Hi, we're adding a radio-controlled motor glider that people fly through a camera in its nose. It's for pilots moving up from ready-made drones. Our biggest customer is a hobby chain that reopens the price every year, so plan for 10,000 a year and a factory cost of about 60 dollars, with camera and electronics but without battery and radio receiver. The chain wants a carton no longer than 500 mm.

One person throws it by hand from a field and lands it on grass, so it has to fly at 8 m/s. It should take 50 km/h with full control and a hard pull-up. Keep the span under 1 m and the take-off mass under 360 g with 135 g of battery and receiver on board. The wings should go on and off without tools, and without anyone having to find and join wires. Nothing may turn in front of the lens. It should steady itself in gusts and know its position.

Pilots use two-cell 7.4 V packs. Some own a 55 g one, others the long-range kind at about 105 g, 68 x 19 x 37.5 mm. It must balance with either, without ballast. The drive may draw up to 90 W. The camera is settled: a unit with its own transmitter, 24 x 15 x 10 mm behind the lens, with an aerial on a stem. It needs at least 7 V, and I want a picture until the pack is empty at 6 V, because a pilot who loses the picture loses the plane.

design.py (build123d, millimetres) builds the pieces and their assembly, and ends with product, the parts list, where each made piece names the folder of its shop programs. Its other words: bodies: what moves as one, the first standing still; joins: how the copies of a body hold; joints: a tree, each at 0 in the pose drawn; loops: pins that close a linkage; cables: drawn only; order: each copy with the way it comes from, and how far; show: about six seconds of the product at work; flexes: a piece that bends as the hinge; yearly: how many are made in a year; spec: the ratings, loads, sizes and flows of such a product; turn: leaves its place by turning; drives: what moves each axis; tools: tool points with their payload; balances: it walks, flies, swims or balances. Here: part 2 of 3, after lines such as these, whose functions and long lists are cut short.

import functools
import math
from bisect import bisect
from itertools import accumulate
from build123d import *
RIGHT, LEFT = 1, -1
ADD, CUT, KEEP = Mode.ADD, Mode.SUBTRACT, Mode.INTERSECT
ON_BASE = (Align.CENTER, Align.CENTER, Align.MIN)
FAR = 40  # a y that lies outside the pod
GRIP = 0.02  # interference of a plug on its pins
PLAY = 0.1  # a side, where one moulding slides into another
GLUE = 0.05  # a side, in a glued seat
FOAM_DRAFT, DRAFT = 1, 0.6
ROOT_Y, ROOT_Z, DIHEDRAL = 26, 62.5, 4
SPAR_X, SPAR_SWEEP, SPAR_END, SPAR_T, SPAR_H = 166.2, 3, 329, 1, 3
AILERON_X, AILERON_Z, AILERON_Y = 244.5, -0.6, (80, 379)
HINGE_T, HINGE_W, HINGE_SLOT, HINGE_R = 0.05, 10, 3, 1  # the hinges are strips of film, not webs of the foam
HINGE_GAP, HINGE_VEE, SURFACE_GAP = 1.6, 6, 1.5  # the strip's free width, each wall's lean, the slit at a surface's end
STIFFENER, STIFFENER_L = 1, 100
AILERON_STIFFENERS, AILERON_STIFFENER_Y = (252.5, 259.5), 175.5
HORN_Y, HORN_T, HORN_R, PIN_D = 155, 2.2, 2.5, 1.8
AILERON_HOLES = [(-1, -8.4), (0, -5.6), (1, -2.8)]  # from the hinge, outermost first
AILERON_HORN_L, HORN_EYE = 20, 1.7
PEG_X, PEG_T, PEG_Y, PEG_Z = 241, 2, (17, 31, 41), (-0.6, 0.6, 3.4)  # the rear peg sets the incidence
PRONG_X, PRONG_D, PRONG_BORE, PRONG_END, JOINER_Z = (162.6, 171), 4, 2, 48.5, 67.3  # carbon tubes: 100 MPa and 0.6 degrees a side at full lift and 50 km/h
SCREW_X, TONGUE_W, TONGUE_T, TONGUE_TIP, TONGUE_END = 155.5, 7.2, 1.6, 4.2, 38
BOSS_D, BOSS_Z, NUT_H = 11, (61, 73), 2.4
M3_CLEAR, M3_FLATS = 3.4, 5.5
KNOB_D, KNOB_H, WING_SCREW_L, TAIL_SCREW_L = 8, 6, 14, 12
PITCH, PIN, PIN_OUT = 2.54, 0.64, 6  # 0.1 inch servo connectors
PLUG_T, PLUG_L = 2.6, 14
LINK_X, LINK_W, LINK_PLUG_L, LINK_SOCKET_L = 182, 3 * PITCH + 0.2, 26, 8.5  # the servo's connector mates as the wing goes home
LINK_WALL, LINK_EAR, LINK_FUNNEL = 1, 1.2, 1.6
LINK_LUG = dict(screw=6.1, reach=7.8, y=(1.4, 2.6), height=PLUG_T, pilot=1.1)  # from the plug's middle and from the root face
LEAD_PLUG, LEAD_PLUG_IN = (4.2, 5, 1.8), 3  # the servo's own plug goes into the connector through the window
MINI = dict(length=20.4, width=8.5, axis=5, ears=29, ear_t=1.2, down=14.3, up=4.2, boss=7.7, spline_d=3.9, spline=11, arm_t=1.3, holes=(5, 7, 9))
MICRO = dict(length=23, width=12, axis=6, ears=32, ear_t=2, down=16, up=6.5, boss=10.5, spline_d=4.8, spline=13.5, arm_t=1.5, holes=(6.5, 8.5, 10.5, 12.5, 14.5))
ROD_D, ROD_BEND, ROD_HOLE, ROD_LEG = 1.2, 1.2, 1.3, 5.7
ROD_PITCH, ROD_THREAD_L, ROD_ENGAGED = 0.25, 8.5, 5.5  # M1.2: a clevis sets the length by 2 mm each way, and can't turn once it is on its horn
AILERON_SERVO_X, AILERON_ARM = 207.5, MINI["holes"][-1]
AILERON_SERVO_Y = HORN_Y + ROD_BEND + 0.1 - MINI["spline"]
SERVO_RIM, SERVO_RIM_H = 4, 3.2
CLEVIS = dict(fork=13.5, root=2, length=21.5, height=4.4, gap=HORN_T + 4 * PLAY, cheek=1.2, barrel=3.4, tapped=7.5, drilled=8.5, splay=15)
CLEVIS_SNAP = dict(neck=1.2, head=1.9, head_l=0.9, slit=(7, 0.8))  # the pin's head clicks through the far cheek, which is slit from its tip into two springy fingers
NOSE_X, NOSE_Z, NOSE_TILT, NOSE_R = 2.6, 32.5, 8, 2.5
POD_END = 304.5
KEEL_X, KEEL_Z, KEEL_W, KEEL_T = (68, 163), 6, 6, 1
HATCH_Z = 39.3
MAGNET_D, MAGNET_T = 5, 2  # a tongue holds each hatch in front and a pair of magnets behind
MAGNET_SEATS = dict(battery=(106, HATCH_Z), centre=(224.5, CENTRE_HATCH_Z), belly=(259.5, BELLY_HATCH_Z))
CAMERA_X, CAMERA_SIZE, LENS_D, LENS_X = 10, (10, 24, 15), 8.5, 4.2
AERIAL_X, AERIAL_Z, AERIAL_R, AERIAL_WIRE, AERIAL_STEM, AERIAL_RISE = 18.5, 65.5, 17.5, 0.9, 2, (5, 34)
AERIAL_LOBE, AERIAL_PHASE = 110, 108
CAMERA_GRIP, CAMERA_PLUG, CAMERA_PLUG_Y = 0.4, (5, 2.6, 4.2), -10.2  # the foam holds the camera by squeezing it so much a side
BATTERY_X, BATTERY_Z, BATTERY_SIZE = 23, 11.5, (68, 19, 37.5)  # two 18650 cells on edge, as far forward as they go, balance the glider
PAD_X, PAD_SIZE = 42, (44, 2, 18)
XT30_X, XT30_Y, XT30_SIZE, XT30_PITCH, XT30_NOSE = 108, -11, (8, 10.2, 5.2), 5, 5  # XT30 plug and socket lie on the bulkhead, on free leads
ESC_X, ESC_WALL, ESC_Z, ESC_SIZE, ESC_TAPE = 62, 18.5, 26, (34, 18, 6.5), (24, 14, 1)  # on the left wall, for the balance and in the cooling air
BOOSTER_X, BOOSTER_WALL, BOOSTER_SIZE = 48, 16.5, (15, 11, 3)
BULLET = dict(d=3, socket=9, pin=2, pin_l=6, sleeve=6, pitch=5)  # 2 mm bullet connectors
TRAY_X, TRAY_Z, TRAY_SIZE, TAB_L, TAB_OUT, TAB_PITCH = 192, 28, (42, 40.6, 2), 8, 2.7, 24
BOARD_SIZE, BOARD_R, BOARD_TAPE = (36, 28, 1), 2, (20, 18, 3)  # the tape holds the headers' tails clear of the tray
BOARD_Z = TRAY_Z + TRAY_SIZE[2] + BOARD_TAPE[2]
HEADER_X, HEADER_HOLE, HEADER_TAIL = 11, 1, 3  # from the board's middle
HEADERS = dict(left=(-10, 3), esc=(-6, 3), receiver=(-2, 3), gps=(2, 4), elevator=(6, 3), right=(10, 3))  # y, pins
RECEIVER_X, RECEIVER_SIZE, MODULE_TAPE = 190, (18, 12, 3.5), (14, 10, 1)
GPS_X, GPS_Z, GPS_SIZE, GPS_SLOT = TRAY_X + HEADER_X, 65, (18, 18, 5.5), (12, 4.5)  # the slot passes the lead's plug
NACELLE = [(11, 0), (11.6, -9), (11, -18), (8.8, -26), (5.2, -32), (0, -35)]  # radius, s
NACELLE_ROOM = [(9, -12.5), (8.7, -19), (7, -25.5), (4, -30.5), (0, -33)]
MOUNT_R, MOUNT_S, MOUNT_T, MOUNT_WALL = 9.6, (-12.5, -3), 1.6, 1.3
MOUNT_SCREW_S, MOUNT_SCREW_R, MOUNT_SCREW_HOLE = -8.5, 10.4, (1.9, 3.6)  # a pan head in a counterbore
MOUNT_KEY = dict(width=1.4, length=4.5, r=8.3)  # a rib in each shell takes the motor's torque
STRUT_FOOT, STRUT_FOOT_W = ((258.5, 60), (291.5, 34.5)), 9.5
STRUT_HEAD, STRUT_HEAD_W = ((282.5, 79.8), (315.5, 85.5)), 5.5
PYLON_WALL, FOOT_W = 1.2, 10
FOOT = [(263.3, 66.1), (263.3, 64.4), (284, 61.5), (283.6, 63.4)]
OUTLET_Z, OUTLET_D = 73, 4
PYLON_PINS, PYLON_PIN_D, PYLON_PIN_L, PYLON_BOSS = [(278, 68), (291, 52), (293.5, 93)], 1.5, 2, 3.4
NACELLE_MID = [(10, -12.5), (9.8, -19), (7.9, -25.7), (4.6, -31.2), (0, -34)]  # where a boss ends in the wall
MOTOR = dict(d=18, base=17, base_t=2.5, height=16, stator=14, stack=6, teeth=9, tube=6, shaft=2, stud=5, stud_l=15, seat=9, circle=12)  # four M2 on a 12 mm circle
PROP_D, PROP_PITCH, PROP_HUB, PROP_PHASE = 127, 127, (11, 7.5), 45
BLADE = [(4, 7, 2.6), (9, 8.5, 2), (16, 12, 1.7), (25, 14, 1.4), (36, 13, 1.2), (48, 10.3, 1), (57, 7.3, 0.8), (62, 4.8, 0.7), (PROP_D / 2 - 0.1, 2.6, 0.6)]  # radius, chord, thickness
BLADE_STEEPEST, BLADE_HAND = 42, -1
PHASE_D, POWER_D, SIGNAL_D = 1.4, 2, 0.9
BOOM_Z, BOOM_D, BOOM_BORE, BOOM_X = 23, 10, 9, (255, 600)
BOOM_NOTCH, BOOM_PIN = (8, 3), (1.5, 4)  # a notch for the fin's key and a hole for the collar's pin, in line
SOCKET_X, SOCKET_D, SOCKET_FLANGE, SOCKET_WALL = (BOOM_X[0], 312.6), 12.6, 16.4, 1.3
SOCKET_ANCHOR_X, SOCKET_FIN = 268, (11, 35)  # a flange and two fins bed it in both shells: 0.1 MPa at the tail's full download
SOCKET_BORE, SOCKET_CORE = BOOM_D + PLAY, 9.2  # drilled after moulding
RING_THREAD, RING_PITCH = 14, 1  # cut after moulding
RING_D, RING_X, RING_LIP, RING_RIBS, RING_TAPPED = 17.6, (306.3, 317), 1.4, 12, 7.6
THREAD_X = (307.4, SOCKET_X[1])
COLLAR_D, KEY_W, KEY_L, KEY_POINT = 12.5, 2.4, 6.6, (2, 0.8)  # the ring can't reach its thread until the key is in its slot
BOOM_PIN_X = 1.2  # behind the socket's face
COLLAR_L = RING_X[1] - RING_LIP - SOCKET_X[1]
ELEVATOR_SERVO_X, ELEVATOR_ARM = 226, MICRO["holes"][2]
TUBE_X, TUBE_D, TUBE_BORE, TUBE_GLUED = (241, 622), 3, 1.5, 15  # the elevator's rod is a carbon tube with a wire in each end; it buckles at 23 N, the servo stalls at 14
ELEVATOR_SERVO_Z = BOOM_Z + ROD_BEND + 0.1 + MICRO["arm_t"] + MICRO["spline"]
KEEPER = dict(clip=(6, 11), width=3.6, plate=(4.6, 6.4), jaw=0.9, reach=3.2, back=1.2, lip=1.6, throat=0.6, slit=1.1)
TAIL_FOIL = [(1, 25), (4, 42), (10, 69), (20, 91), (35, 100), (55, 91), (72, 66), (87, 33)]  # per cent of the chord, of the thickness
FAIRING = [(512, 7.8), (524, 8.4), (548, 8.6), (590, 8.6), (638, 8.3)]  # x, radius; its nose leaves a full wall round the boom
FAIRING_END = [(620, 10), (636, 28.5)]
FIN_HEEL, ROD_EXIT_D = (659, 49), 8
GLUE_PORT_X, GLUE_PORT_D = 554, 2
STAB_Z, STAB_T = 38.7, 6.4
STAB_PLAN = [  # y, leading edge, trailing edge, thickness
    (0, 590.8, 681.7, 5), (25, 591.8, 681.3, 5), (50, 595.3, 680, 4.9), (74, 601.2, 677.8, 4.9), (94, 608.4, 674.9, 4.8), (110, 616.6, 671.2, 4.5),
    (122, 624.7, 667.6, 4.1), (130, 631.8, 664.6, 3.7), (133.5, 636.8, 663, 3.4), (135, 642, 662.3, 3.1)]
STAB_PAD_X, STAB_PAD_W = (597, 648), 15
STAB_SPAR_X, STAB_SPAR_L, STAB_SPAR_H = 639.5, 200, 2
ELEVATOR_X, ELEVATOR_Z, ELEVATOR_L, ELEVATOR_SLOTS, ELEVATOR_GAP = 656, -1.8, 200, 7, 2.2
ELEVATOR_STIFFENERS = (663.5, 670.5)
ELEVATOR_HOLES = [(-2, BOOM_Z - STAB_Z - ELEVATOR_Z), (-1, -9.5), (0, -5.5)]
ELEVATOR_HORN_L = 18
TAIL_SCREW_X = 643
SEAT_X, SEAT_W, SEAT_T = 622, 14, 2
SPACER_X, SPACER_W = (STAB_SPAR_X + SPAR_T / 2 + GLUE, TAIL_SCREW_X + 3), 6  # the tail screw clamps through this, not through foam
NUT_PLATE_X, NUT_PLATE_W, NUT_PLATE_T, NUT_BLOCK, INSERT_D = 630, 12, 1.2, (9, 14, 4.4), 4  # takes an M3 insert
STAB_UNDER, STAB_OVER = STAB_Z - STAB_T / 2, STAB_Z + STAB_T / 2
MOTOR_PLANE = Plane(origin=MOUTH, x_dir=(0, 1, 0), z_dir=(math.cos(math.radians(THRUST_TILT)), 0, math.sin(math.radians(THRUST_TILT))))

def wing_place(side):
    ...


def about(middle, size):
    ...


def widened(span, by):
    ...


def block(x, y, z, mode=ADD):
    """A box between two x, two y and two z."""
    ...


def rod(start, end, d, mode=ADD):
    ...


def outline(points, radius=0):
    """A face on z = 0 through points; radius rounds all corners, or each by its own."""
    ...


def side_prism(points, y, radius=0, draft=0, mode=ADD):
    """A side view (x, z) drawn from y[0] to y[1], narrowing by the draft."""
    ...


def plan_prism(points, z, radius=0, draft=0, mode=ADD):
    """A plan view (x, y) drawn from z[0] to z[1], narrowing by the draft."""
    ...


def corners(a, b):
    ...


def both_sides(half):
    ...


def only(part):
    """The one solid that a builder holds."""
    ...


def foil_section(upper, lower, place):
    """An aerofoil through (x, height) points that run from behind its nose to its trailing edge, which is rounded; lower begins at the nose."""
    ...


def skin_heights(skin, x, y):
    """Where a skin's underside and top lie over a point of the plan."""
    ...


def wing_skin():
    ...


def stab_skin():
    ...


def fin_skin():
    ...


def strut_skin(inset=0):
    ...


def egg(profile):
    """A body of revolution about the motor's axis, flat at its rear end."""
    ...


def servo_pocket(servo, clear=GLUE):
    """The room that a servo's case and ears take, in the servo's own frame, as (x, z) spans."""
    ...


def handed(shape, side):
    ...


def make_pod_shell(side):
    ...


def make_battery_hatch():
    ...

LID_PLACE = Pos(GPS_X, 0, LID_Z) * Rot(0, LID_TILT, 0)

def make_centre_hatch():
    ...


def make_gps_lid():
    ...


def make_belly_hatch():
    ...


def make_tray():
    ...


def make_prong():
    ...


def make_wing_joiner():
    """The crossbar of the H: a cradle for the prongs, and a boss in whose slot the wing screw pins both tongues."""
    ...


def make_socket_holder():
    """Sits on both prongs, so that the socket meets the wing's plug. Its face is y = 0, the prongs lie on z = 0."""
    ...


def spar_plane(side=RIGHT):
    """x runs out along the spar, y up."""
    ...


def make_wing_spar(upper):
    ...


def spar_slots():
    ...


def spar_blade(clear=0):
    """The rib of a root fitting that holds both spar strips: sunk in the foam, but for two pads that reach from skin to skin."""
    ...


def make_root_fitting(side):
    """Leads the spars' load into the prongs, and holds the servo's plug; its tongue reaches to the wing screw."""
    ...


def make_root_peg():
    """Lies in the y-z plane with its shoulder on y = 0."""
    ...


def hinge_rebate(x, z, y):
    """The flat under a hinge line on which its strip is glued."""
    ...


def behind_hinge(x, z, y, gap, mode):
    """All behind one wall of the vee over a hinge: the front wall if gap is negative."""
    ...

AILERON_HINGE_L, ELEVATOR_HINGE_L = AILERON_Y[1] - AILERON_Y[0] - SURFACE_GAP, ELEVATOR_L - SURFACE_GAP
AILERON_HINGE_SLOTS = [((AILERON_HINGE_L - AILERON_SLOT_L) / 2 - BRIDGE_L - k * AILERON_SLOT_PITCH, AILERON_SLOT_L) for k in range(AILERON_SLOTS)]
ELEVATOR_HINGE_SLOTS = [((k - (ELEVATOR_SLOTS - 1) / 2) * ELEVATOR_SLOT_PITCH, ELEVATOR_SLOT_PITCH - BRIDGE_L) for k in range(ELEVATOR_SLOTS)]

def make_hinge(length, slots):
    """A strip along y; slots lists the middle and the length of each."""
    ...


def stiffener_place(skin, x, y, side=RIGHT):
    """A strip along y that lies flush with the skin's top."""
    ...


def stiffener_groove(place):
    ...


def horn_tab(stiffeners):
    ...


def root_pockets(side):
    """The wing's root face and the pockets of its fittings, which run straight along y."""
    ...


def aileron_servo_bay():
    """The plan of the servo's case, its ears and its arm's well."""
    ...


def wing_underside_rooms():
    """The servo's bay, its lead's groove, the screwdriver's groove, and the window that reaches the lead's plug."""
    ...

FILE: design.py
@functools.cache
def make_wing(side):
    x, y = aileron_servo_bay()[0]
    with BuildPart() as wing:
        add(wing_skin())
        plan_prism(corners((x[0] - SERVO_RIM, x[1] + SERVO_RIM), (y[0] - SERVO_RIM, y[1])), (1, -SERVO_RIM_H), 2.5, draft=10)
        add(wing_underside_rooms()[0], mode=CUT)
        add(root_pockets(side), mode=CUT)
        add(spar_slots(), mode=CUT)
        add(spar_blade(GLUE), mode=CUT)
        behind_hinge(AILERON_X, AILERON_Z, widened(AILERON_Y, SURFACE_GAP), -HINGE_GAP, CUT)
        hinge_rebate(AILERON_X, AILERON_Z, widened(AILERON_Y, SURFACE_GAP))
    return handed(only(wing), side)


def make_aileron(side):
    with BuildPart() as aileron:
        add(wing_skin())
        behind_hinge(AILERON_X, AILERON_Z, widened(AILERON_Y, -SURFACE_GAP), HINGE_GAP, KEEP)
        hinge_rebate(AILERON_X, AILERON_Z, AILERON_Y)
        for x in AILERON_STIFFENERS:
            stiffener_groove(stiffener_place(wing_skin(), x, AILERON_STIFFENER_Y))
        block(horn_tab(AILERON_STIFFENERS), about(HORN_Y, HORN_T + 2 * GLUE), (-5, 10), CUT)
    return handed(only(aileron), side)


def stab_spar_place():
    return Pos(STAB_SPAR_X, 0, skin_heights(stab_skin(), STAB_SPAR_X, STAB_SPAR_L / 4)[1] - STAB_SPAR_H / 2)


def make_stabiliser():
    with BuildPart() as stab:
        add(stab_skin())
        block(STAB_PAD_X, about(0, STAB_PAD_W - 1), about(0, STAB_T))  # slides into the fin's slot
        block((STAB_PLAN[0][1] - 5, STAB_PAD_X[0]), about(0, STAB_PAD_W + 2 * PLAY), (-10, 10), CUT)
        block(widened(SPACER_X, 2 * GLUE), about(0, SPACER_W + 2 * GLUE), (-10, 10), CUT)
        with Locations(stab_spar_place()):
            block(about(0, SPAR_T + 2 * GLUE), about(0, STAB_SPAR_L + 2 * GLUE), (-STAB_SPAR_H / 2, 6), CUT)
        behind_hinge(ELEVATOR_X, ELEVATOR_Z, about(0, ELEVATOR_L + SURFACE_GAP), -ELEVATOR_GAP, CUT)
        hinge_rebate(ELEVATOR_X, ELEVATOR_Z, about(0, ELEVATOR_L + SURFACE_GAP))
    return only(stab)


def make_tail_spacer():
    """About the tail screw's hole."""
    with BuildPart() as spacer:
        plan_prism(corners([x - TAIL_SCREW_X for x in SPACER_X], about(0, SPACER_W)), about(0, STAB_T), 1)
        Hole(M3_CLEAR / 2)
    return spacer.part


def make_elevator():
    with BuildPart() as elevator:
        add(stab_skin())
        behind_hinge(ELEVATOR_X, ELEVATOR_Z, about(0, ELEVATOR_L - SURFACE_GAP), ELEVATOR_GAP, KEEP)
        hinge_rebate(ELEVATOR_X, ELEVATOR_Z, about(0, ELEVATOR_L))
        for x in ELEVATOR_STIFFENERS:
            stiffener_groove(stiffener_place(stab_skin(), x, 0))
        block(horn_tab(ELEVATOR_STIFFENERS), about(0, HORN_T + 2 * GLUE), (-10, 10), CUT)
    return only(elevator)


def horn(skin, hinge, y, holes, stiffeners, middle, length):
    """A control horn about its hinge axis: a blade under the surface, and a tab through it that is notched for two stiffeners."""
    def under(x):
        return skin_heights(skin, hinge[0] + x, y)[0] - hinge[1] - GLUE

    seats = [(stiffener_place(skin, x, middle) * Pos(0, y - middle, 0)).position for x in stiffeners]
    seats = [(p.X - hinge[0], p.Z - hinge[1]) for p in seats]
    front, rear = horn_tab([x for x, _ in seats])
    (x0, z0), (x2, z2) = holes[0], holes[-1]
    points = [(x0 - HORN_R, z0), (x0 + HORN_R, z0 - 0.4), (x2 + HORN_R + 4.5, z2 - 3.2), (length, under(length) - 1), (length, under(length)), (rear, under(rear)),
              (rear, seats[1][1]), (front, seats[0][1]), (front, under(front)), (front - 2, under(front) - 0.2), (x2 - HORN_R + 0.2, z2 + 1.4)]
    with BuildPart() as part:
        with BuildSketch(Plane.XZ):
            add(outline(points))
            with Locations(holes[0]):
                Circle(HORN_R + PLAY)
            with Locations(*seats):
                Circle(HORN_EYE - GLUE)
            with Locations(*[(x, z - STIFFENER / 2) for x, z in seats]):
                Rectangle(STIFFENER + 2 * GLUE, 5, align=(Align.CENTER, Align.MIN), mode=CUT)
            with Locations(*holes):
                Circle(PIN_D / 2 + PLAY, mode=CUT)
        extrude(amount=HORN_T / 2, both=True)
    return only(part)


def make_aileron_horn():
    return horn(wing_skin(), (AILERON_X, AILERON_Z), HORN_Y, AILERON_HOLES, AILERON_STIFFENERS, AILERON_STIFFENER_Y, AILERON_HORN_L)


def make_elevator_horn():
    return horn(stab_skin(), (ELEVATOR_X, ELEVATOR_Z), 0, ELEVATOR_HOLES, ELEVATOR_STIFFENERS, 0, ELEVATOR_HORN_L)


CLEVIS_W = CLEVIS["gap"] + 2 * CLEVIS["cheek"]
CLEVIS_HOLE = CLEVIS_SNAP["neck"] + 2 * GLUE
ROD_SHORT = CLEVIS["length"] - ROD_ENGAGED  # from the pin to the wire's end
AILERON_ROD_L = AILERON_X + AILERON_HOLES[0][0] - ROD_SHORT - AILERON_SERVO_X
ELEVATOR_ROD_L = TUBE_X[0] + TUBE_GLUED - ELEVATOR_SERVO_X
ROD_END_X = TUBE_X[1] - TUBE_GLUED
ROD_END_L = ELEVATOR_X + ELEVATOR_HOLES[0][0] - ROD_SHORT - ROD_END_X


def clevis_cheek(side):
    r, half = CLEVIS["height"] / 2, CLEVIS["gap"] / 2
    return side_prism(corners((CLEVIS["root"] / 2 - CLEVIS["fork"], r), (-r, r)), sorted((side * half, side * CLEVIS_W / 2)), radius=(0, r - PLAY, r - PLAY, 0))


def clevis_pin_cheek():
    """The cheek that carries the pin, whose neck lies in the other cheek and whose head stands behind it."""
    half, behind = CLEVIS["gap"] / 2, CLEVIS_W / 2 + GLUE
    with BuildPart() as cheek:
        rod((0, behind, 0), (0, behind + CLEVIS_SNAP["head_l"], 0), CLEVIS_SNAP["head"])
        chamfer(cheek.edges().group_by(Axis.Y)[-1], 0.5)
        rod((0, 0, 0), (0, behind, 0), CLEVIS_SNAP["neck"])
        rod((0, -half, 0), (0, half - PLAY, 0), PIN_D)
        clevis_cheek(LEFT)
    return only(cheek)


def make_clevis(moulded=False):
    """Its pin lies along y through the origin. It is moulded open, tapped, and snapped shut once it is on the horn."""
    r, root = CLEVIS["height"] / 2, CLEVIS["root"] - CLEVIS["fork"]
    pin_cheek = clevis_pin_cheek().rotate(Axis((root, -CLEVIS_W / 2, 0), (0, 0, -1)), CLEVIS["splay"] * moulded)
    with BuildPart() as clevis:
        rod((-CLEVIS["length"], 0, 0), (root - 0.5, 0, 0), CLEVIS["barrel"])
        chamfer(clevis.edges().group_by(Axis.X)[0], 0.3)
        side_prism(corners((-CLEVIS["fork"], root), (-r, r)), about(0, CLEVIS_W), radius=(0.5, 0, 0, 0.5))
        clevis_cheek(RIGHT)
        rod((0, 0, 0), (0, 5, 0), CLEVIS_HOLE, CUT)
        block((-CLEVIS_SNAP["slit"][0], CLEVIS["height"]), (0, 5), about(0, CLEVIS_SNAP["slit"][1]), CUT)
        add(pin_cheek)
        if not moulded:
            clevis_thread(CUT)
    return only(clevis)


def clevis_thread(mode):
    for d, depth in ((ROD_D, CLEVIS["tapped"]), (ROD_D - ROD_PITCH, CLEVIS["drilled"])):  # M1.2
        rod((-CLEVIS["length"], 0, 0), (depth - CLEVIS["length"], 0, 0), d, mode)


def make_pushrod(length):
    """Runs along x from its bent leg, which points up z."""
    with BuildPart() as pushrod:
        with BuildLine() as path:
            FilletPolyline((length, 0, 0), (0, 0, 0), (0, 0, ROD_LEG), radius=ROD_BEND)
        with BuildSketch(Plane.YZ.offset(length)):
            Circle(ROD_D / 2)
        sweep(path=path.line)
    return pushrod.part


def keeper_jaws():
    """The seat, throat and slit by which the keeper snaps sideways onto the wire, along x."""
    throat, half, reach, lip = KEEPER["throat"] / 2, KEEPER["slit"] / 2, KEEPER["reach"], KEEPER["lip"]
    with BuildSketch(Plane.YZ.offset(KEEPER["clip"][0])) as jaws:
        Circle(ROD_HOLE / 2)
        Polygon(*both_sides([(-reach, half), (0, half), (0, throat), (0.9, throat), (lip, 0.8), (lip + 1, 0.8)]), align=None)
    return jaws.sketch


def make_keeper():
    """Its boss stands on the servo arm and takes the wire's leg at the origin; it swings about that leg until its jaws close above and below the wire."""
    (low, top), (front, rear), half = KEEPER["plate"], KEEPER["clip"], KEEPER["width"] / 2
    back, jaws = -KEEPER["reach"] - KEEPER["back"], KEEPER["slit"] / 2 + KEEPER["jaw"]
    with BuildPart() as keeper:
        plan = [(-half, half), (-half, -half), (front, back), (rear, back), (rear, -KEEPER["reach"]), (half, half)]
        plan_prism(plan, (low, top), (half - PLAY, half - PLAY, 0, 0, 0, 2))
        rod((0, 0, ROD_BEND + MICRO["arm_t"] + 3 * PLAY), (0, 0, low), KEEPER["width"] - 4 * PLAY)
        block(KEEPER["clip"], (back, -KEEPER["reach"]), (-jaws, low))
        block(KEEPER["clip"], (back, KEEPER["lip"]), (-jaws, jaws))
        extrude(keeper_jaws(), 10, dir=(1, 0, 0), mode=CUT)
        rod((0, 0, 0), (0, 0, top), ROD_HOLE + PLAY, CUT)
    return only(keeper)


# Boom and fin


def make_boom_socket(drilled=True):
    """About the boom's axis, which is x."""
    front, rear = SOCKET_X
    with BuildPart() as socket:
        rod((front, 0, 0), (rear, 0, 0), SOCKET_D)
        rod((THREAD_X[0], 0, 0), (rear, 0, 0), RING_THREAD)  # M14 x 1
        chamfer(socket.edges().group_by(Axis.X)[-1], 0.4)
        for x in (SOCKET_ANCHOR_X, POD_END):
            rod((x, 0, 0), (x + SOCKET_WALL, 0, 0), SOCKET_FLANGE)
        block((front, front + SOCKET_FIN[1]), about(0, 2 * SOCKET_FIN[0]), about(0, SOCKET_WALL))
        add(socket_cores(), mode=CUT)
        if drilled:
            rod((front, 0, 0), (rear, 0, 0), SOCKET_BORE, CUT)
        block((rear - KEY_L - PLAY, rear), about(0, KEY_W + PLAY), (0, RING_D), CUT)  # sets the tail upright
    return only(socket)


@functools.cache
def socket_cores():
    """The bore as moulded: narrowest at its middle, so that a core leaves by each end."""
    half = (SOCKET_X[1] - SOCKET_X[0]) / 2
    waist = SOCKET_CORE / 2
    return [Solid.make_cone(waist, waist + half * math.tan(math.radians(DRAFT)), half, Plane(origin=(SOCKET_X[0] + half, 0, 0), z_dir=(way, 0, 0))) for way in (-1, 1)]


def make_boom_collar():
    """Pinned and glued on the boom: the ring draws it against the socket, where its pointed key stops the tail from turning."""
    half, (point, tip) = KEY_W / 2, KEY_POINT
    with BuildPart() as collar:
        plan_prism(both_sides([(-KEY_L, tip / 2), (point - KEY_L, half), (0, half)]), (0, RING_D))
        rod((-KEY_L, 0, 0), (0, 0, 0), COLLAR_D, KEEP)
        rod((0, 0, 0), (COLLAR_L, 0, 0), COLLAR_D)
        rod((-KEY_L, 0, 0), (COLLAR_L, 0, 0), BOOM_D + 2 * GLUE, CUT)
        rod((BOOM_PIN_X, 0, 0), (BOOM_PIN_X, 0, RING_D), BOOM_PIN[0] + GLUE, CUT)
    return only(collar)


def make_boom_ring(tapped=True):
    """Along z from its open end."""
    length = RING_X[1] - RING_X[0]
    with BuildPart() as ring:
        with BuildSketch():
            Circle(RING_D / 2)
            with PolarLocations(RING_D / 2 + 1, RING_RIBS, 180 / RING_RIBS):
                Circle(1.5, mode=CUT)
        extrude(amount=length, taper=DRAFT)
        with BuildSketch():
            Circle((RING_THREAD - RING_PITCH) / 2)
        extrude(amount=length - RING_LIP, taper=DRAFT, mode=CUT)
        Hole(BOOM_D / 2 + 2 * PLAY)
        if tapped:
            rod((0, 0, 0), (0, 0, RING_TAPPED), RING_THREAD, CUT)  # M14 x 1
    return only(ring)


def fin_bores():
    """The boom's seat and the pushrod's way out."""
    return [Solid.make_cylinder(d / 2, length, Plane(origin=(BOOM_X[1], 0, BOOM_Z), z_dir=(way, 0, 0))) for d, length, way in ((BOOM_D + 2 * GLUE, BOOM_X[1] - FAIRING[0][0], -1), (ROD_EXIT_D, FAIRING[-1][0] - BOOM_X[1] + 3, 1))]


def make_fin():
    block_x = about(TAIL_SCREW_X, NUT_BLOCK[0])
    plate, heel = STAB_OVER + NUT_PLATE_T, STAB_OVER + NUT_BLOCK[2]
    with BuildPart() as fin:
        add(fin_skin())
        slot = [*FAIRING_END, (FAIRING_END[1][0], STAB_UNDER - SEAT_T), (SEAT_X, STAB_UNDER - SEAT_T), (SEAT_X, STAB_UNDER), (STAB_PAD_X[0], STAB_UNDER), (STAB_PAD_X[0], STAB_OVER),
                (NUT_PLATE_X, STAB_OVER), (NUT_PLATE_X, plate), (block_x[0], plate), (block_x[0], heel), (block_x[1], heel), FIN_HEEL, (700, FIN_HEEL[1]), (700, FAIRING_END[0][1])]
        side_prism(slot, (-FAR, FAR), mode=CUT)
        add(fin_bores(), mode=CUT)
        key = about(0, BOOM_NOTCH[1] - 2 * GLUE)  # enters the boom's notch and sets the fin upright
        block((BOOM_X[1] - BOOM_NOTCH[0] + 2 * PLAY, BOOM_X[1]), key, (BOOM_Z + ROD_EXIT_D / 2 + PLAY, BOOM_Z + BOOM_D / 2 + 1))
        rod((GLUE_PORT_X, 0, 0), (GLUE_PORT_X, 0, BOOM_Z), GLUE_PORT_D, CUT)
    return only(fin)


def make_tail_seat():
    """The plate under the stabiliser, about the screw's hole."""
    with BuildPart() as seat:
        plan_prism(corners((SEAT_X - TAIL_SCREW_X, STAB_PAD_X[1] - TAIL_SCREW_X), about(0, SEAT_W)), (0, SEAT_T), 1.5)
        chamfer(seat.faces().sort_by(Axis.X)[-1].edges().sort_by(Axis.Z)[-1], 0.5)
        Hole(M3_CLEAR / 2)
    return seat.part


def make_nut_plate():
    with BuildPart() as plate:
        plan_prism(corners(about(0, NUT_BLOCK[0]), about(0, NUT_BLOCK[1])), (0, NUT_BLOCK[2]), 1.5, draft=2)
        plan_prism(corners((NUT_PLATE_X - TAIL_SCREW_X, 0), about(0, NUT_PLATE_W)), (0, NUT_PLATE_T), (1.5, 0, 0, 1.5))
        Hole(INSERT_D / 2)
        for side in (RIGHT, LEFT):  # cored out from above
            plan_prism(corners(about(0, NUT_BLOCK[0] - 3), about(side * 4.7, 1.8)), (NUT_BLOCK[2], NUT_PLATE_T), 0.5, draft=2, mode=CUT)
    return plate.part


# Pylon and drive


@functools.cache
def nacelle_room():
    depth = -MOUNT_S[0]
    seat = Solid.make_cone(MOUNT_R, MOUNT_R + (depth + 10) * math.tan(math.radians(DRAFT)), depth + 10, MOTOR_PLANE.offset(-depth))
    return seat + egg(tuple(NACELLE_ROOM))


MOUNT_SCREW_PLACE = MOTOR_PLANE.location * Pos(0, MOUNT_SCREW_R, MOUNT_SCREW_S) * Rot(-90, 0, 0)


@functools.cache
def counterbore():
    with BuildPart() as hole:
        for d, low in zip(MOUNT_SCREW_HOLE, (-2, 0)):
            rod((0, 0, low), (0, 0, 3), d)
    return MOUNT_SCREW_PLACE * only(hole)


@functools.cache
def strut_outlet():
    """Cooling air leaves the strut here, along the motor's axis."""
    (x0, z0), (x1, z1) = STRUT_FOOT[1], STRUT_HEAD[1]
    edge = Vector(x0 + (x1 - x0) * (OUTLET_Z - z0) / (z1 - z0), 0, OUTLET_Z)
    return Solid.make_cylinder(OUTLET_D / 2, 14, Plane(origin=edge - MOTOR_PLANE.z_dir * 5, z_dir=MOTOR_PLANE.z_dir))


@functools.cache
def pylon_rooms():
    return [nacelle_room(), strut_skin(PYLON_WALL), counterbore(), strut_outlet()]


def make_pylon_shell(side):
    # The hollow pylon is moulded in halves
    heel, toe = (Vector(p) for p in STRUT_FOOT)
    mouth = [MOTOR_PLANE.from_local_coords((0, r, 0)) for r in (-30, 30)]
    with BuildPart() as shell:
        add(egg(tuple(NACELLE)))
        add(strut_skin())
        side_prism(FOOT, (0, FOOT_W), draft=DRAFT)
        ends = [heel + (heel - toe) * 0.3, toe + (toe - heel) * 0.4]
        side_prism([*((p.X, p.Y + GLUE) for p in ends), *((p.X - GLUE, p.Z) for p in mouth), (ends[0].X, mouth[1].Z)], (0, 15), draft=DRAFT, mode=KEEP)
        for room in pylon_rooms():
            add(room, mode=CUT)
        with Locations(MOTOR_PLANE):
            block((MOUNT_KEY["r"], MOUNT_R + 0.5), about(0, MOUNT_KEY["width"]), (MOUNT_S[0] - 1, MOUNT_S[0] + MOUNT_KEY["length"]))
        for (x, z), wall in zip(PYLON_PINS, (strut_skin(PYLON_WALL / 2), strut_skin(PYLON_WALL / 2), egg(tuple(NACELLE_MID)))):
            add(Solid.make_cone(PYLON_BOSS / 2, PYLON_BOSS / 2 + 0.2, 12, Plane(origin=(x, 0, z), z_dir=(0, 1, 0))) & wall)
            if side == RIGHT:
                rod((x, 0, z), (x, -PYLON_PIN_L, z), PYLON_PIN_D - 2 * GLUE)
            else:
                rod((x, 0, z), (x, PYLON_PIN_L + 0.5, z), PYLON_PIN_D, CUT)
    return handed(only(shell), side)

MOTOR_SCREWS = [(MOTOR["circle"] / 2 * math.cos(a), MOTOR["circle"] / 2 * math.sin(a)) for a in map(math.radians, range(45, 360, 90))]
MOUNT_BOSS_R, MOUNT_PILOT, PHASE_R = 5, 1.4, 7


def make_motor_mount():
    """A cup along z whose floor carries the motor on z = 0."""
    depth = MOUNT_S[1] - MOUNT_S[0]
    outside = MOUNT_R - GLUE
    with BuildPart() as mount:
        with BuildSketch(Plane.XY.offset(-depth)):
            Circle(outside)
        extrude(amount=depth, taper=-DRAFT)
        chamfer(mount.edges().group_by(Axis.Z)[0], 0.3)
        with BuildSketch(Plane.XY.offset(-depth)):
            Circle(outside - MOUNT_WALL + PLAY)
        extrude(amount=depth - MOUNT_T, taper=DRAFT, mode=CUT)
        plan_prism(corners((-2.1, 2.1), (MOUNT_BOSS_R, outside - 0.7)), (-MOUNT_T, -depth), draft=DRAFT)  # boss of the radial screw
        with BuildSketch():
            Circle(2.5)
            with Locations(*MOTOR_SCREWS):
                Circle(1.1)
            with Locations((0, -PHASE_R)):
                SlotOverall(3 * PHASE_D + 0.6, PHASE_D + 1.2)
        extrude(amount=-MOUNT_T, mode=CUT)
        block(about(0, 2 * MOUNT_R + 2), about(0, MOUNT_KEY["width"] + PLAY), (-depth, MOUNT_KEY["length"] + 3 * PLAY - depth), CUT)
        s = MOUNT_SCREW_S - MOUNT_S[1]
        rod((0, MOUNT_BOSS_R - 1, s), (0, MOUNT_R + 1, s), MOUNT_PILOT, CUT)
    return only(mount)


BEARING_D, BEARING_W, BEARING_SHOULDER, TUBE_H = 5, 2.5, 2.8, 12  # MR52


def make_motor_base():
    with BuildPart() as base:
        with BuildSketch():
            Circle(MOTOR["base"] / 2)
            with PolarLocations(MOTOR["base"] / 2, 4):  # the phase wires leave by the lowest notch
                Circle(3, mode=CUT)
            with Locations(*MOTOR_SCREWS):
                Circle(1, mode=CUT)
        extrude(amount=MOTOR["base_t"])
        Cylinder(MOTOR["tube"] / 2 + 0.2, TUBE_H, align=ON_BASE)
        Hole(BEARING_D / 2 - 0.5)
        for z in ((0, 1 + BEARING_W), (TUBE_H - BEARING_W, TUBE_H)):
            rod((0, 0, z[0]), (0, 0, z[1]), BEARING_D, CUT)
    return base.part


def make_motor_bearing():
    with BuildPart() as bearing:
        Cylinder(BEARING_D / 2, BEARING_W, align=ON_BASE)
        Hole(MOTOR["shaft"] / 2 + 0.02)
    return bearing.part


def make_motor_stator():
    r, middle = MOTOR["stator"] / 2, TUBE_H - 1 - MOTOR["stack"] / 2
    with BuildPart() as stator:
        with Locations((0, 0, middle)):
            Cylinder(r, MOTOR["stack"])
            with PolarLocations(r - 1, MOTOR["teeth"], 180 / MOTOR["teeth"]):
                Box(4, 0.8, 10, mode=CUT)
            with PolarLocations(r - 2, MOTOR["teeth"]):
                Box(2.4, 2.3, MOTOR["stack"] + 2.6)  # coils
        Hole(MOTOR["tube"] / 2 + 0.2)
    return stator.part


def make_motor_bell():
    low, top, r = MOTOR["base_t"] + 0.6, MOTOR["height"] - 1.5, MOTOR["d"] / 2
    with BuildPart() as bell:
        rod((0, 0, low), (0, 0, top), MOTOR["d"])
        chamfer(bell.edges().group_by(Axis.Z)[-1], 0.7)
        rod((0, 0, low), (0, 0, top - 1.5), MOTOR["d"] - 1.4, CUT)
        with Locations((0, 0, TUBE_H - 1 - MOTOR["stack"] / 2)):
            with PolarLocations(r - 1.15, 12):
                Box(1.3, 3, MOTOR["stack"] + 1)  # magnets
        with Locations((0, 0, top)):
            with PolarLocations(r - 2.9, 6):
                Cylinder(1.4, 3, mode=CUT)  # cooling holes
        rod((0, 0, top), (0, 0, MOTOR["height"]), MOTOR["seat"])
        rod((0, 0, 0.2), (0, 0, top), MOTOR["shaft"])
        rod((0, 0, TUBE_H), (0, 0, top), BEARING_SHOULDER)  # leads the thrust into the rear bearing's inner ring
        rod((0, 0, 0.4), (0, 0, 0.9), MOTOR["shaft"] + 1.4)  # shaft clip
        rod((0, 0, top), (0, 0, MOTOR["height"] + MOTOR["stud_l"]), MOTOR["stud"])  # M5
        chamfer(bell.edges().group_by(Axis.Z)[-1], 0.5)
    return only(bell)


def make_propeller():
    """Hub along z from its seat; the blades lie along y."""
    sections = []
    for r, chord, thickness in BLADE:
        angle = min(math.degrees(math.atan(PROP_PITCH / (2 * math.pi * r))), BLADE_STEEPEST)
        place = Pos(0, r, PROP_HUB[1] / 2 - 1.2 * r / (PROP_D / 2)) * Rot(0, -BLADE_HAND * angle, 0)
        upper = [(chord * (f / 100 - 0.5), thickness * (t + 0.15 * f) / 200) for f, t in [*TAIL_FOIL, (100, 0)]]
        sections.append(place * foil_section(upper, [(-chord / 2, 0), *((x, -h) for x, h in upper)], lambda x, h: Vector(BLADE_HAND * x, 0, h)))
    blade = Solid.make_loft(sections)
    with BuildPart() as propeller:
        Cylinder(PROP_HUB[0] / 2, PROP_HUB[1], align=ON_BASE)
        add([blade, Rot(0, 0, 180) * blade])
        Hole(MOTOR["stud"] / 2 + GLUE)
    return only(propeller)


# Servos: the output's axis is z, the ears' underside z = 0, the case's longer end at -x


def make_servo_case(servo):
    (case_x, case_z), (ears_x, ears_z) = servo_pocket(servo, 0)
    y = about(0, servo["width"])
    with BuildPart() as case:
        plan_prism(corners(case_x, y), case_z, 0.6)
        plan_prism(corners(ears_x, y), ears_z, 1)
        for x, way in zip(ears_x, (1, -1)):
            rod((x + way * 2.1, 0, 0), (x + way * 2.1, 0, servo["ear_t"]), 1.8, CUT)
        rod((0, 0, servo["up"]), (0, 0, servo["boss"]), servo["width"] - 0.5)
        rod((-servo["width"] * 0.55, 0, servo["up"]), (-servo["width"] * 0.55, 0, servo["boss"]), servo["width"] * 0.45)
        rod((0, 0, servo["up"]), (0, 0, servo["boss"]), servo["spline_d"] + PLAY, CUT)
    return only(case)


def make_servo_output(servo):
    with BuildPart() as output:
        rod((0, 0, servo["up"] + PLAY), (0, 0, servo["spline"]), servo["spline_d"])
        with Locations((0, 0, servo["spline"])):
            with PolarLocations(servo["spline_d"] / 2, 20):
                Box(0.4, 0.28, 4.6, mode=CUT)
    return output.part


def make_servo_arm(servo):
    """Points along x."""
    hub, top = servo["spline_d"] / 2 + 1.1, servo["spline"] + servo["arm_t"]
    reach = servo["holes"][-1]
    with BuildPart() as arm:
        rod((0, 0, servo["boss"] + 0.4), (0, 0, top), 2 * hub)
        with BuildSketch(Plane.XY.offset(servo["spline"])):
            Polygon((0, -hub + 0.3), (reach, -1.8), (reach, 1.8), (0, hub - 0.3), align=None)
            with Locations((reach, 0)):
                Circle(1.8)
            with Locations(*[(r, 0) for r in servo["holes"]]):
                Circle(ROD_HOLE / 2, mode=CUT)
        extrude(amount=servo["arm_t"])
        rod((0, 0, servo["boss"]), (0, 0, servo["spline"]), servo["spline_d"], CUT)
        with BuildSketch(Plane.XY.offset(top)):
            Circle(hub - 0.6)
            Circle(hub - 1, mode=CUT)
            Rectangle(2, 0.5)
            Rectangle(0.5, 2)
        extrude(amount=-0.6, mode=CUT)
    return only(arm)


# Electrics and small bought parts


def make_strip(size):
    with BuildPart() as strip:
        Box(*size)
    return strip.part


def make_brick(size, radius=0):
    """A tape, strip or sleeved unit that stands on z = 0."""
    with BuildPart() as brick:
        Box(*size, align=ON_BASE)
        if radius:
            fillet(brick.edges(), radius)
    return brick.part


def make_camera():
    with BuildPart() as camera:
        block((CAMERA_X, CAMERA_X + CAMERA_SIZE[0]), about(0, CAMERA_SIZE[1]), about(0, CAMERA_SIZE[2]))
        fillet(camera.edges().filter_by(Axis.X), 1)
        rod((LENS_X, 0, 0), (CAMERA_X, 0, 0), LENS_D)
        rod((LENS_X, 0, 0), (LENS_X + 1.5, 0, 0), LENS_D - 2.5, CUT)
        block(about(CAMERA_X + CAMERA_SIZE[0], CAMERA_PLUG[0]), about(CAMERA_PLUG_Y, CAMERA_PLUG[1] - GRIP), about(0, CAMERA_PLUG[2] - GRIP), CUT)  # socket of its supply
    return camera.part


def make_battery():
    length, width, height = BATTERY_SIZE
    with BuildPart() as battery:
        with BuildSketch(Plane.YZ):
            with Locations((0, height / 2)):
                SlotOverall(height, width, rotation=90)
        extrude(amount=length)
        fillet(battery.faces().filter_by(Axis.X).edges(), 1.5)
    return battery.part


BULLET_AT = [(ESC_SIZE[0] + BULLET["socket"], k * BULLET["pitch"], ESC_SIZE[2] / 2) for k in (-1, 0, 1)]


def make_speed_controller():
    with BuildPart() as controller:
        block((0, ESC_SIZE[0]), about(0, ESC_SIZE[1]), (0, ESC_SIZE[2]))
        fillet(controller.edges(), 1.2)
        for x, y, z in BULLET_AT:
            rod((ESC_SIZE[0], y, z), (x, y, z), BULLET["d"])
            rod((x - BULLET["pin_l"] - 1, y, z), (x, y, z), BULLET["pin"] - GRIP, CUT)
    return controller.part


def make_bullet():
    with BuildPart() as bullet:
        rod((-BULLET["pin_l"], 0, 0), (0, 0, 0), BULLET["pin"])
        chamfer(bullet.edges().group_by(Axis.X)[0], 0.4)
        rod((0, 0, 0), (BULLET["sleeve"], 0, 0), BULLET["d"] - 0.6)
    return bullet.part


def make_lens():
    with BuildPart() as lens:
        Cylinder(LENS_D / 2 - 1.25, 1.4, align=ON_BASE)
        fillet(lens.edges().group_by(Axis.Z)[-1], 0.9)
    return lens.part


def make_aerial():
    """A three-lobed 5.8 GHz aerial about z, its hub at the origin."""
    def toward(turn, rise):
        return (Rot(0, 0, turn) * Rot(0, -rise, 0) * Pos(1, 0, 0)).position

    low, high = toward(0, AERIAL_RISE[0]), toward(AERIAL_LOBE, AERIAL_RISE[1])
    plane = Plane(origin=(0, 0, 0), x_dir=low, z_dir=low.cross(high))
    spread = low.get_angle(high)
    ends = [Vector(AERIAL_R, 0).rotate(Axis.Z, a) for a in (0, spread / 2, spread)]
    sector = Face(Wire([Edge.make_line((0, 0), ends[0]), Edge.make_three_point_arc(*ends), Edge.make_line(ends[2], (0, 0))]))
    rim = sector.fillet_2d(1.2, sector.vertices().sort_by_distance((0, 0, 0))[1:]).outer_wire()
    path = Wire([edge for part in rim.edges() for edge in (part - Solid.make_sphere(AERIAL_STEM * 0.6)).edges()])
    lobe = plane * Solid.sweep(Face(Wire.make_circle(AERIAL_WIRE / 2, Plane(origin=path @ 0, z_dir=path % 0))), path)
    with BuildPart() as aerial:
        rod((0, 0, NOSE_Z + CAMERA_SIZE[2] / 2 - AERIAL_Z), (0, 0, -1), AERIAL_STEM)
        rod((0, 0, -1.2), (0, 0, 1.7), AERIAL_STEM * 1.7)
        with PolarLocations(0, 3, AERIAL_PHASE):
            add(lobe)
    return only(aerial)


def make_xt30(socket):
    """The battery's plug lies toward -x, with its nose in the controller's socket."""
    length, width, height = XT30_SIZE
    def keyed(inset):
        return outline(corners(about(0, width - 2 * inset), (inset, height - inset)), (0.3, 1.6 - inset / 2, 1.6 - inset / 2, 0.3))

    with BuildPart() as half:
        extrude(Plane.YZ * keyed(0), length + 2 if socket else -length)
        extrude(Plane.YZ * keyed(0.7 + GRIP / 2 * socket), XT30_NOSE, mode=CUT if socket else ADD)
    return half.part


def pin_row(count):
    return [((k - (count - 1) / 2) * PITCH, 0) for k in range(count)]


def make_header_pins(count):
    with BuildPart() as pins:
        with Locations(*[(y, x, -HEADER_TAIL) for x, y in pin_row(count)]):
            Box(PIN, PIN, HEADER_TAIL + PITCH + PIN_OUT, align=ON_BASE)
    return pins.part


def make_header_bar(count):
    """Its row runs along y."""
    with BuildPart() as bar:
        Box(PITCH, count * PITCH, PITCH, align=ON_BASE)
        with Locations(*[(y, x) for x, y in pin_row(count)]):
            Box(PIN, PIN, PITCH, align=ON_BASE, mode=CUT)
    return bar.part


def make_plug(count):
    """A servo-style housing, keyed by two bevels, that takes its pins at z = 0."""
    with BuildPart() as plug:
        Box(count * PITCH + 0.2, PLUG_T, PLUG_L, align=ON_BASE)
        chamfer(plug.edges().filter_by(Axis.Z).group_by(Axis.Y)[-1], 0.5)
        with Locations(*pin_row(count)):
            Box(PIN - GRIP, PIN - GRIP, PIN_OUT + 0.5, align=ON_BASE, mode=CUT)
    return plug.part


def make_wing_socket():
    """Its face is y = 0; its ears stop on the holder, and a funnel leads each pin in."""
    with BuildPart() as socket:
        block(about(0, LINK_W), (-LINK_SOCKET_L, 0), about(0, PLUG_T))
        block(about(0, LINK_W + 2 * LINK_WALL), (-LINK_EAR, 0), about(0, PLUG_T))
        for x, _ in pin_row(3):
            block(about(x, PIN - GRIP), (-PIN_OUT - 0.5, 0), about(0, PIN - GRIP), CUT)
            extrude(Plane.XZ * outline(corners(about(x, LINK_FUNNEL), about(0, LINK_FUNNEL))), 1, taper=30, mode=CUT)
    return only(socket)


def make_wing_plug():
    """Its pointed pins stand out to -y from the root face, y = 0; its lug takes the screw, its far end the servo's own plug."""
    width, _, height = LEAD_PLUG
    with BuildPart() as plug:
        for x, _ in pin_row(3):
            block(about(x, PIN), (-PIN_OUT, 0), about(0, PIN))
        chamfer(plug.edges().group_by(Axis.Y)[0], 0.2)
        block(about(0, LINK_W), (0, LINK_PLUG_L), about(0, PLUG_T))
        block((-LINK_LUG["reach"], -LINK_W / 2), LINK_LUG["y"], about(0, LINK_LUG["height"]))
        rod((-LINK_LUG["screw"], 0, 0), (-LINK_LUG["screw"], LINK_PLUG_L, 0), 1.6, CUT)
        block(about(0, width - GRIP), (LINK_PLUG_L - LEAD_PLUG_IN, LINK_PLUG_L), about(0, height - GRIP), CUT)
    return only(plug)


def make_flight_controller():
    with BuildPart() as board:
        with BuildSketch():
            RectangleRounded(*BOARD_SIZE[:2], BOARD_R)
            with Locations(*[(HEADER_X + x, y) for y, count in HEADERS.values() for x, _ in pin_row(count)]):
                Circle(HEADER_HOLE / 2, mode=CUT)
        extrude(amount=BOARD_SIZE[2])
    return board.part


def make_gps():
    with BuildPart() as gps:
        plan_prism(corners(about(0, GPS_SIZE[0]), about(0, GPS_SIZE[1])), (0, GPS_SIZE[2] - 2), 1)
        plan_prism(corners(about(0, GPS_SIZE[0] - 3), about(0, GPS_SIZE[1] - 3)), (0, GPS_SIZE[2]), 1.5)  # patch aerial
    return gps.part


def make_boom():
    length, pin = BOOM_X[1] - BOOM_X[0], SOCKET_X[1] + BOOM_PIN_X - BOOM_X[0]
    with BuildPart() as boom:
        rod((0, 0, 0), (length, 0, 0), BOOM_D)
        chamfer(boom.edges().filter_by(GeomType.CIRCLE), 0.3)
        rod((0, 0, 0), (length, 0, 0), BOOM_BORE, CUT)
        rod((pin, 0, 0), (pin, 0, BOOM_D), BOOM_PIN[0] + GLUE, CUT)
        block((length - BOOM_NOTCH[0], length), about(0, BOOM_NOTCH[1]), (0, BOOM_D), CUT)
    return boom.part


def make_thumb_screw(length):
    with BuildPart() as screw:
        Cylinder(KNOB_D / 2, KNOB_H, align=ON_BASE)
        fillet(screw.edges().group_by(Axis.Z)[-1], 1.2)
        with PolarLocations(KNOB_D / 2 + 0.1, 18):
            Cylinder(0.35, KNOB_H, align=ON_BASE, mode=CUT)
        rod((0, 0, -length), (0, 0, 0), 3)
    return screw.part


def make_screw(d, length, head_d, head_h):
    with BuildPart() as screw:
        Cylinder(head_d / 2, head_h, align=ON_BASE)
        fillet(screw.edges().group_by(Axis.Z)[-1], head_h / 3)
        with Locations((0, 0, head_h)):
            Box(d * 1.1, d / 4, head_h, mode=CUT)
            Box(d / 4, d * 1.1, head_h, mode=CUT)
        rod((0, 0, -length), (0, 0, 0), d)
    return screw.part


def make_nut(d, flats, height, collar=0):
    with BuildPart() as nut:
        with BuildSketch():
            RegularPolygon(flats / 2, 6, major_radius=False)
        extrude(amount=height)
        if collar:
            with Locations((0, 0, height)):
                Cone(flats / 2 - 0.25, flats * 0.4, collar, align=ON_BASE)
        Hole(d / 2)
    return nut.part


def make_round(d, length, bore=0):
    with BuildPart() as part:
        Cylinder(d / 2, length, align=ON_BASE)
        if bore:
            Hole(bore / 2)
    return part.part


def make_insert():
    with BuildPart() as insert:
        rod((0, 0, -4), (0, 0, 0), INSERT_D)
        Hole(1.5)
    return insert.part


# Places

SIDES = (RIGHT, LEFT)
HAND = {RIGHT: "right", LEFT: "left"}
ON_BOOM = Pos(0, 0, BOOM_Z)
ON_STAB = Pos(0, 0, STAB_Z)
ON_MOTOR = MOTOR_PLANE.location * Pos(0, 0, MOUNT_S[1])
ON_PROPELLER = ON_MOTOR * Pos(0, 0, MOTOR["height"]) * Rot(0, 0, -PROP_PHASE)
ON_BOARD = Pos(TRAY_X, 0, BOARD_Z)
BOARD_TOP = BOARD_Z + BOARD_SIZE[2]
AILERON_SERVO = {s: wing_place(s) * Plane(origin=(AILERON_SERVO_X, s * AILERON_SERVO_Y, 0), x_dir=(-1, 0, 0), z_dir=(0, s, 0)).location for s in SIDES}
AILERON_ROD = {s: wing_place(s) * Pos(AILERON_SERVO_X, s * HORN_Y, -AILERON_ARM) * Rot(-90 * s, 0, 0) for s in SIDES}
AILERON_HINGE = {s: wing_place(s) * Pos(AILERON_X, s * HORN_Y, AILERON_Z) for s in SIDES}
ELEVATOR_SERVO = Plane(origin=(ELEVATOR_SERVO_X, ELEVATOR_ARM, ELEVATOR_SERVO_Z), x_dir=(-1, 0, 0), z_dir=(0, 0, -1)).location
ELEVATOR_ROD = Pos(ELEVATOR_SERVO_X, 0, BOOM_Z)
ELEVATOR_HINGE = Pos(ELEVATOR_X, 0, STAB_Z + ELEVATOR_Z)
CLEVISES = [*(AILERON_HINGE[s] * Pos(AILERON_HOLES[0][0], 0, AILERON_HOLES[0][1]) for s in SIDES), ELEVATOR_HINGE * Pos(ELEVATOR_HOLES[0][0], 0, ELEVATOR_HOLES[0][1])]
SERVO_HEADERS = [name for name, (_, pins) in HEADERS.items() if pins == 3]
ON_LEFT_WALL = Rot(-90, 0, 0)
ON_ESC = Pos(ESC_X, ESC_TAPE[2] - ESC_WALL, ESC_Z) * ON_LEFT_WALL
ON_BOOSTER = Pos(BOOSTER_X, MODULE_TAPE[2] - BOOSTER_WALL, ESC_Z) * ON_LEFT_WALL
ON_XT30 = Pos(XT30_X, XT30_Y, HATCH_Z)
ON_ROOT = {s: Pos(0, s * ROOT_Y, JOINER_Z) * Rot(90 - 90 * s, 0, 0) for s in SIDES}
RODS = [*AILERON_ROD.values(), ELEVATOR_ROD]
BATTERY_MID = BATTERY_Z + BATTERY_SIZE[2] / 2
RECEIVER_Z = TRAY_Z - MODULE_TAPE[2] - RECEIVER_SIZE[2]


def header_place(name, rise=0):
    return Pos(TRAY_X + HEADER_X, HEADERS[name][0], BOARD_TOP + rise)


if __name__ == "__main__":
    upper_spar, lower_spar, stiffener = make_wing_spar(True), make_wing_spar(False), make_strip((STIFFENER, STIFFENER_L, STIFFENER))
    magnet, clevis, bullet = make_round(MAGNET_D, MAGNET_T), make_clevis(), make_bullet()
    mini_case, mini_output, mini_arm = make_servo_case(MINI), make_servo_output(MINI), make_servo_arm(MINI)
    aileron_rod, aileron_horn, peg, wing_plug = make_pushrod(AILERON_ROD_L), make_aileron_horn(), make_root_peg(), make_wing_plug()
    motor_screw, plug_screw, bearing = make_screw(2, 4, 4, 1.6), make_screw(1.4, 4.5, 2.7, 1.15), make_motor_bearing()
    header_bar, header_pins, plug, wing_socket = make_header_bar(3), make_header_pins(3), make_plug(3), make_wing_socket()
    prong, holder, keeper, lead_plug, module_tape = make_prong(), make_socket_holder(), make_keeper(), make_strip(LEAD_PLUG), make_brick(MODULE_TAPE)
    aileron_hinge = make_hinge(AILERON_HINGE_L, AILERON_HINGE_SLOTS)
    assembly = Compound(children=[
        Location() * make_pod_shell(RIGHT),  # Right pod shell-1
        Location() * make_pod_shell(LEFT),  # Left pod shell-1
        Pos(sum(KEEL_X) / 2, 0, KEEL_Z) * make_brick((KEEL_X[1] - KEEL_X[0], KEEL_W, KEEL_T)),  # Keel strip-1
        Location() * make_battery_hatch(),  # Battery hatch-1
        Location() * make_centre_hatch(),  # Centre hatch-1
        LID_PLACE * make_gps_lid(),  # GPS lid-1
        Location() * make_belly_hatch(),  # Belly hatch-1
        *[Pos(x, 0, z + rise) * magnet for x, z in MAGNET_SEATS.values() for rise in (-MAGNET_T, 0)],  # Magnet
        Pos(TRAY_X, 0, TRAY_Z) * make_tray(),  # Equipment tray-1
        Location() * make_wing_joiner(),  # Wing joiner-1
        *[Pos(x, 0, JOINER_Z) * prong for x in PRONG_X],  # Joiner prong
        *[ON_ROOT[s] * holder for s in SIDES],  # Socket holder
        Pos(SCREW_X, 0, BOSS_Z[0]) * make_nut(3, M3_FLATS, NUT_H),  # Wing nut-1
        Pos(SCREW_X, 0, BOSS_Z[1]) * make_thumb_screw(WING_SCREW_L),  # Wing thumb screw-1
        wing_place(RIGHT) * make_wing(RIGHT),  # Right wing-1
        wing_place(LEFT) * make_wing(LEFT),  # Left wing-1
        wing_place(RIGHT) * make_aileron(RIGHT),  # Right aileron-1
        wing_place(LEFT) * make_aileron(LEFT),  # Left aileron-1
        *[wing_place(s) * Pos(AILERON_X, s * sum(AILERON_Y) / 2, AILERON_Z - HINGE_T / 2) * Rot(0, 0, 90 - 90 * s) * aileron_hinge for s in SIDES],  # Aileron hinge
        Location() * make_root_fitting(RIGHT),  # Right root fitting-1
        Location() * make_root_fitting(LEFT),  # Left root fitting-1
        *[Pos(PEG_X, s * ROOT_Y, ROOT_Z) * Rot(0, 0, 90 - 90 * s) * peg for s in SIDES],  # Root peg
        *[wing_place(s) * spar_plane(s).location * upper_spar for s in SIDES],  # Upper spar
        *[wing_place(s) * spar_plane(s).location * lower_spar for s in SIDES],  # Lower spar
        *[wing_place(s) * stiffener_place(wing_skin(), x, AILERON_STIFFENER_Y, s) * stiffener for s in SIDES for x in AILERON_STIFFENERS],  # Stiffener
        *[AILERON_HINGE[s] * aileron_horn for s in SIDES],  # Aileron horn
        *[AILERON_SERVO[s] * mini_case for s in SIDES],  # Aileron servo case
        *[AILERON_SERVO[s] * mini_output for s in SIDES],  # Aileron servo output
        *[AILERON_SERVO[s] * Rot(0, 0, -90 * s) * mini_arm for s in SIDES],  # Aileron servo arm
        *[AILERON_ROD[s] * aileron_rod for s in SIDES],  # Aileron pushrod
        *[place * clevis for place in CLEVISES],  # Clevis
        *[ON_ROOT[s] * Pos(LINK_X, 0, 0) * wing_plug for s in SIDES],  # Wing plug
        *[ON_ROOT[s] * Pos(LINK_X - LINK_LUG["screw"], LINK_LUG["y"][0], 0) * Rot(90, 0, 0) * plug_screw for s in SIDES],  # Plug screw
        *[ON_ROOT[s] * Pos(LINK_X, LINK_PLUG_L - LEAD_PLUG_IN + LEAD_PLUG[1] / 2, 0) * lead_plug for s in SIDES],  # Servo lead plug
        *[ON_ROOT[s] * Pos(LINK_X, 0, 0) * wing_socket for s in SIDES],  # Wing socket
        Location() * make_pylon_shell(RIGHT),  # Right pylon shell-1
        Location() * make_pylon_shell(LEFT),  # Left pylon shell-1
        ON_MOTOR * make_motor_mount(),  # Motor mount-1
        MOUNT_SCREW_PLACE * make_screw(1.7, 6, 3.2, 1.4),  # Mount screw-1
        *[ON_MOTOR * Pos(x, y, -MOUNT_T) * Rot(180, 0, 0) * motor_screw for x, y in MOTOR_SCREWS],  # Motor screw
        ON_MOTOR * make_motor_base(),  # Motor base-1
        ON_MOTOR * make_motor_stator(),  # Motor stator-1
        *[ON_MOTOR * Pos(0, 0, z) * bearing for z in (1, TUBE_H - BEARING_W)],  # Motor bearing
        ON_MOTOR * make_motor_bell(),  # Motor bell-1
        ON_PROPELLER * make_propeller(),  # Propeller-1
        ON_PROPELLER * Pos(0, 0, PROP_HUB[1]) * make_nut(MOTOR["stud"], 8, 4.7, 1.5),  # Propeller nut-1
        ON_BOOM * make_boom_socket(),  # Boom socket-1
        ON_BOOM * Pos(SOCKET_X[1], 0, 0) * make_boom_collar(),  # Boom collar-1
        ON_BOOM * Pos(SOCKET_X[1] + BOOM_PIN_X, 0, COLLAR_D / 2 - PLAY - BOOM_PIN[1]) * make_round(*BOOM_PIN),  # Collar pin-1
        ON_BOOM * Pos(RING_X[0], 0, 0) * Rot(0, 90, 0) * make_boom_ring(),  # Boom ring-1
        ON_BOOM * Pos(BOOM_X[0], 0, 0) * make_boom(),  # Boom-1
        Location() * make_fin(),  # Fin-1
        Pos(TAIL_SCREW_X, 0, STAB_UNDER - SEAT_T) * make_tail_seat(),  # Tail seat-1
        Pos(TAIL_SCREW_X, 0, STAB_OVER) * make_nut_plate(),  # Nut plate-1
        Pos(TAIL_SCREW_X, 0, STAB_OVER) * Rot(180, 0, 0) * make_insert(),  # Tail insert-1
        Pos(TAIL_SCREW_X, 0, STAB_UNDER - SEAT_T) * Rot(180, 0, 0) * make_thumb_screw(TAIL_SCREW_L),  # Tail thumb screw-1
        ON_STAB * make_stabiliser(),  # Stabiliser-1
        Pos(TAIL_SCREW_X, 0, STAB_Z) * make_tail_spacer(),  # Tail spacer-1
        ON_STAB * make_elevator(),  # Elevator-1
        ELEVATOR_HINGE * Pos(0, 0, -HINGE_T / 2) * make_hinge(ELEVATOR_HINGE_L, ELEVATOR_HINGE_SLOTS),  # Elevator hinge-1
        ON_STAB * stab_spar_place() * make_strip((SPAR_T, STAB_SPAR_L, STAB_SPAR_H)),  # Stabiliser spar-1
        *[ON_STAB * stiffener_place(stab_skin(), x, 0) * stiffener for x in ELEVATOR_STIFFENERS],  # Stiffener
        ELEVATOR_HINGE * make_elevator_horn(),  # Elevator horn-1
        ELEVATOR_SERVO * make_servo_case(MICRO),  # Elevator servo case-1
        ELEVATOR_SERVO * make_servo_output(MICRO),  # Elevator servo output-1
        ELEVATOR_SERVO * Rot(0, 0, -90) * make_servo_arm(MICRO),  # Elevator servo arm-1
        ELEVATOR_ROD * make_pushrod(ELEVATOR_ROD_L),  # Elevator pushrod-1
        ON_BOOM * Pos(TUBE_X[0], 0, 0) * Rot(0, 90, 0) * make_round(TUBE_D, TUBE_X[1] - TUBE_X[0], TUBE_BORE),  # Pushrod tube-1
        ON_BOOM * Pos(ROD_END_X, 0, 0) * Rot(0, 90, 0) * make_round(ROD_D, ROD_END_L),  # Pushrod end-1
        *[place * keeper for place in RODS],  # Keeper
        Pos(0, 0, NOSE_Z) * make_camera(),  # Camera-1
        Pos(LENS_X + 1.5, 0, NOSE_Z) * Rot(0, -90, 0) * make_lens(),  # Camera lens-1
        Pos(AERIAL_X, 0, AERIAL_Z) * make_aerial(),  # Camera aerial-1
        Pos(CAMERA_X + CAMERA_SIZE[0], CAMERA_PLUG_Y, NOSE_Z) * make_strip(CAMERA_PLUG),  # Camera plug-1
        Pos(PAD_X + PAD_SIZE[0] / 2, (BATTERY_SIZE[1] + PAD_SIZE[1]) / 2, BATTERY_MID) * make_strip(PAD_SIZE),  # Battery pad-1
        Pos(BATTERY_X, 0, BATTERY_Z) * make_battery(),  # Battery-1
        ON_XT30 * make_xt30(False),  # Battery plug-1
        ON_XT30 * make_xt30(True),  # Battery socket-1
        ON_BOOSTER * Pos(0, 0, -MODULE_TAPE[2]) * module_tape,  # Booster tape-1
        ON_BOOSTER * make_brick(BOOSTER_SIZE, 0.8),  # Camera booster-1
        ON_ESC * Pos(ESC_SIZE[0] / 2, 0, -ESC_TAPE[2]) * make_brick(ESC_TAPE),  # Speed controller tape-1
        ON_ESC * make_speed_controller(),  # Speed controller-1
        *[ON_ESC * Pos(*at) * bullet for at in BULLET_AT],  # Motor plug
        Pos(TRAY_X - 4, 0, TRAY_Z + TRAY_SIZE[2]) * make_brick(BOARD_TAPE),  # Board tape-1
        ON_BOARD * make_flight_controller(),  # Flight controller-1
        *[header_place(name) * Rot(0, 0, 90) * header_bar for name in SERVO_HEADERS],  # Servo header bar
        *[header_place(name) * Rot(0, 0, 90) * header_pins for name in SERVO_HEADERS],  # Servo header pins
        *[header_place(name, PITCH) * plug for name in SERVO_HEADERS],  # Servo plug
        header_place("gps") * Rot(0, 0, 90) * make_header_bar(4),  # GPS header bar-1
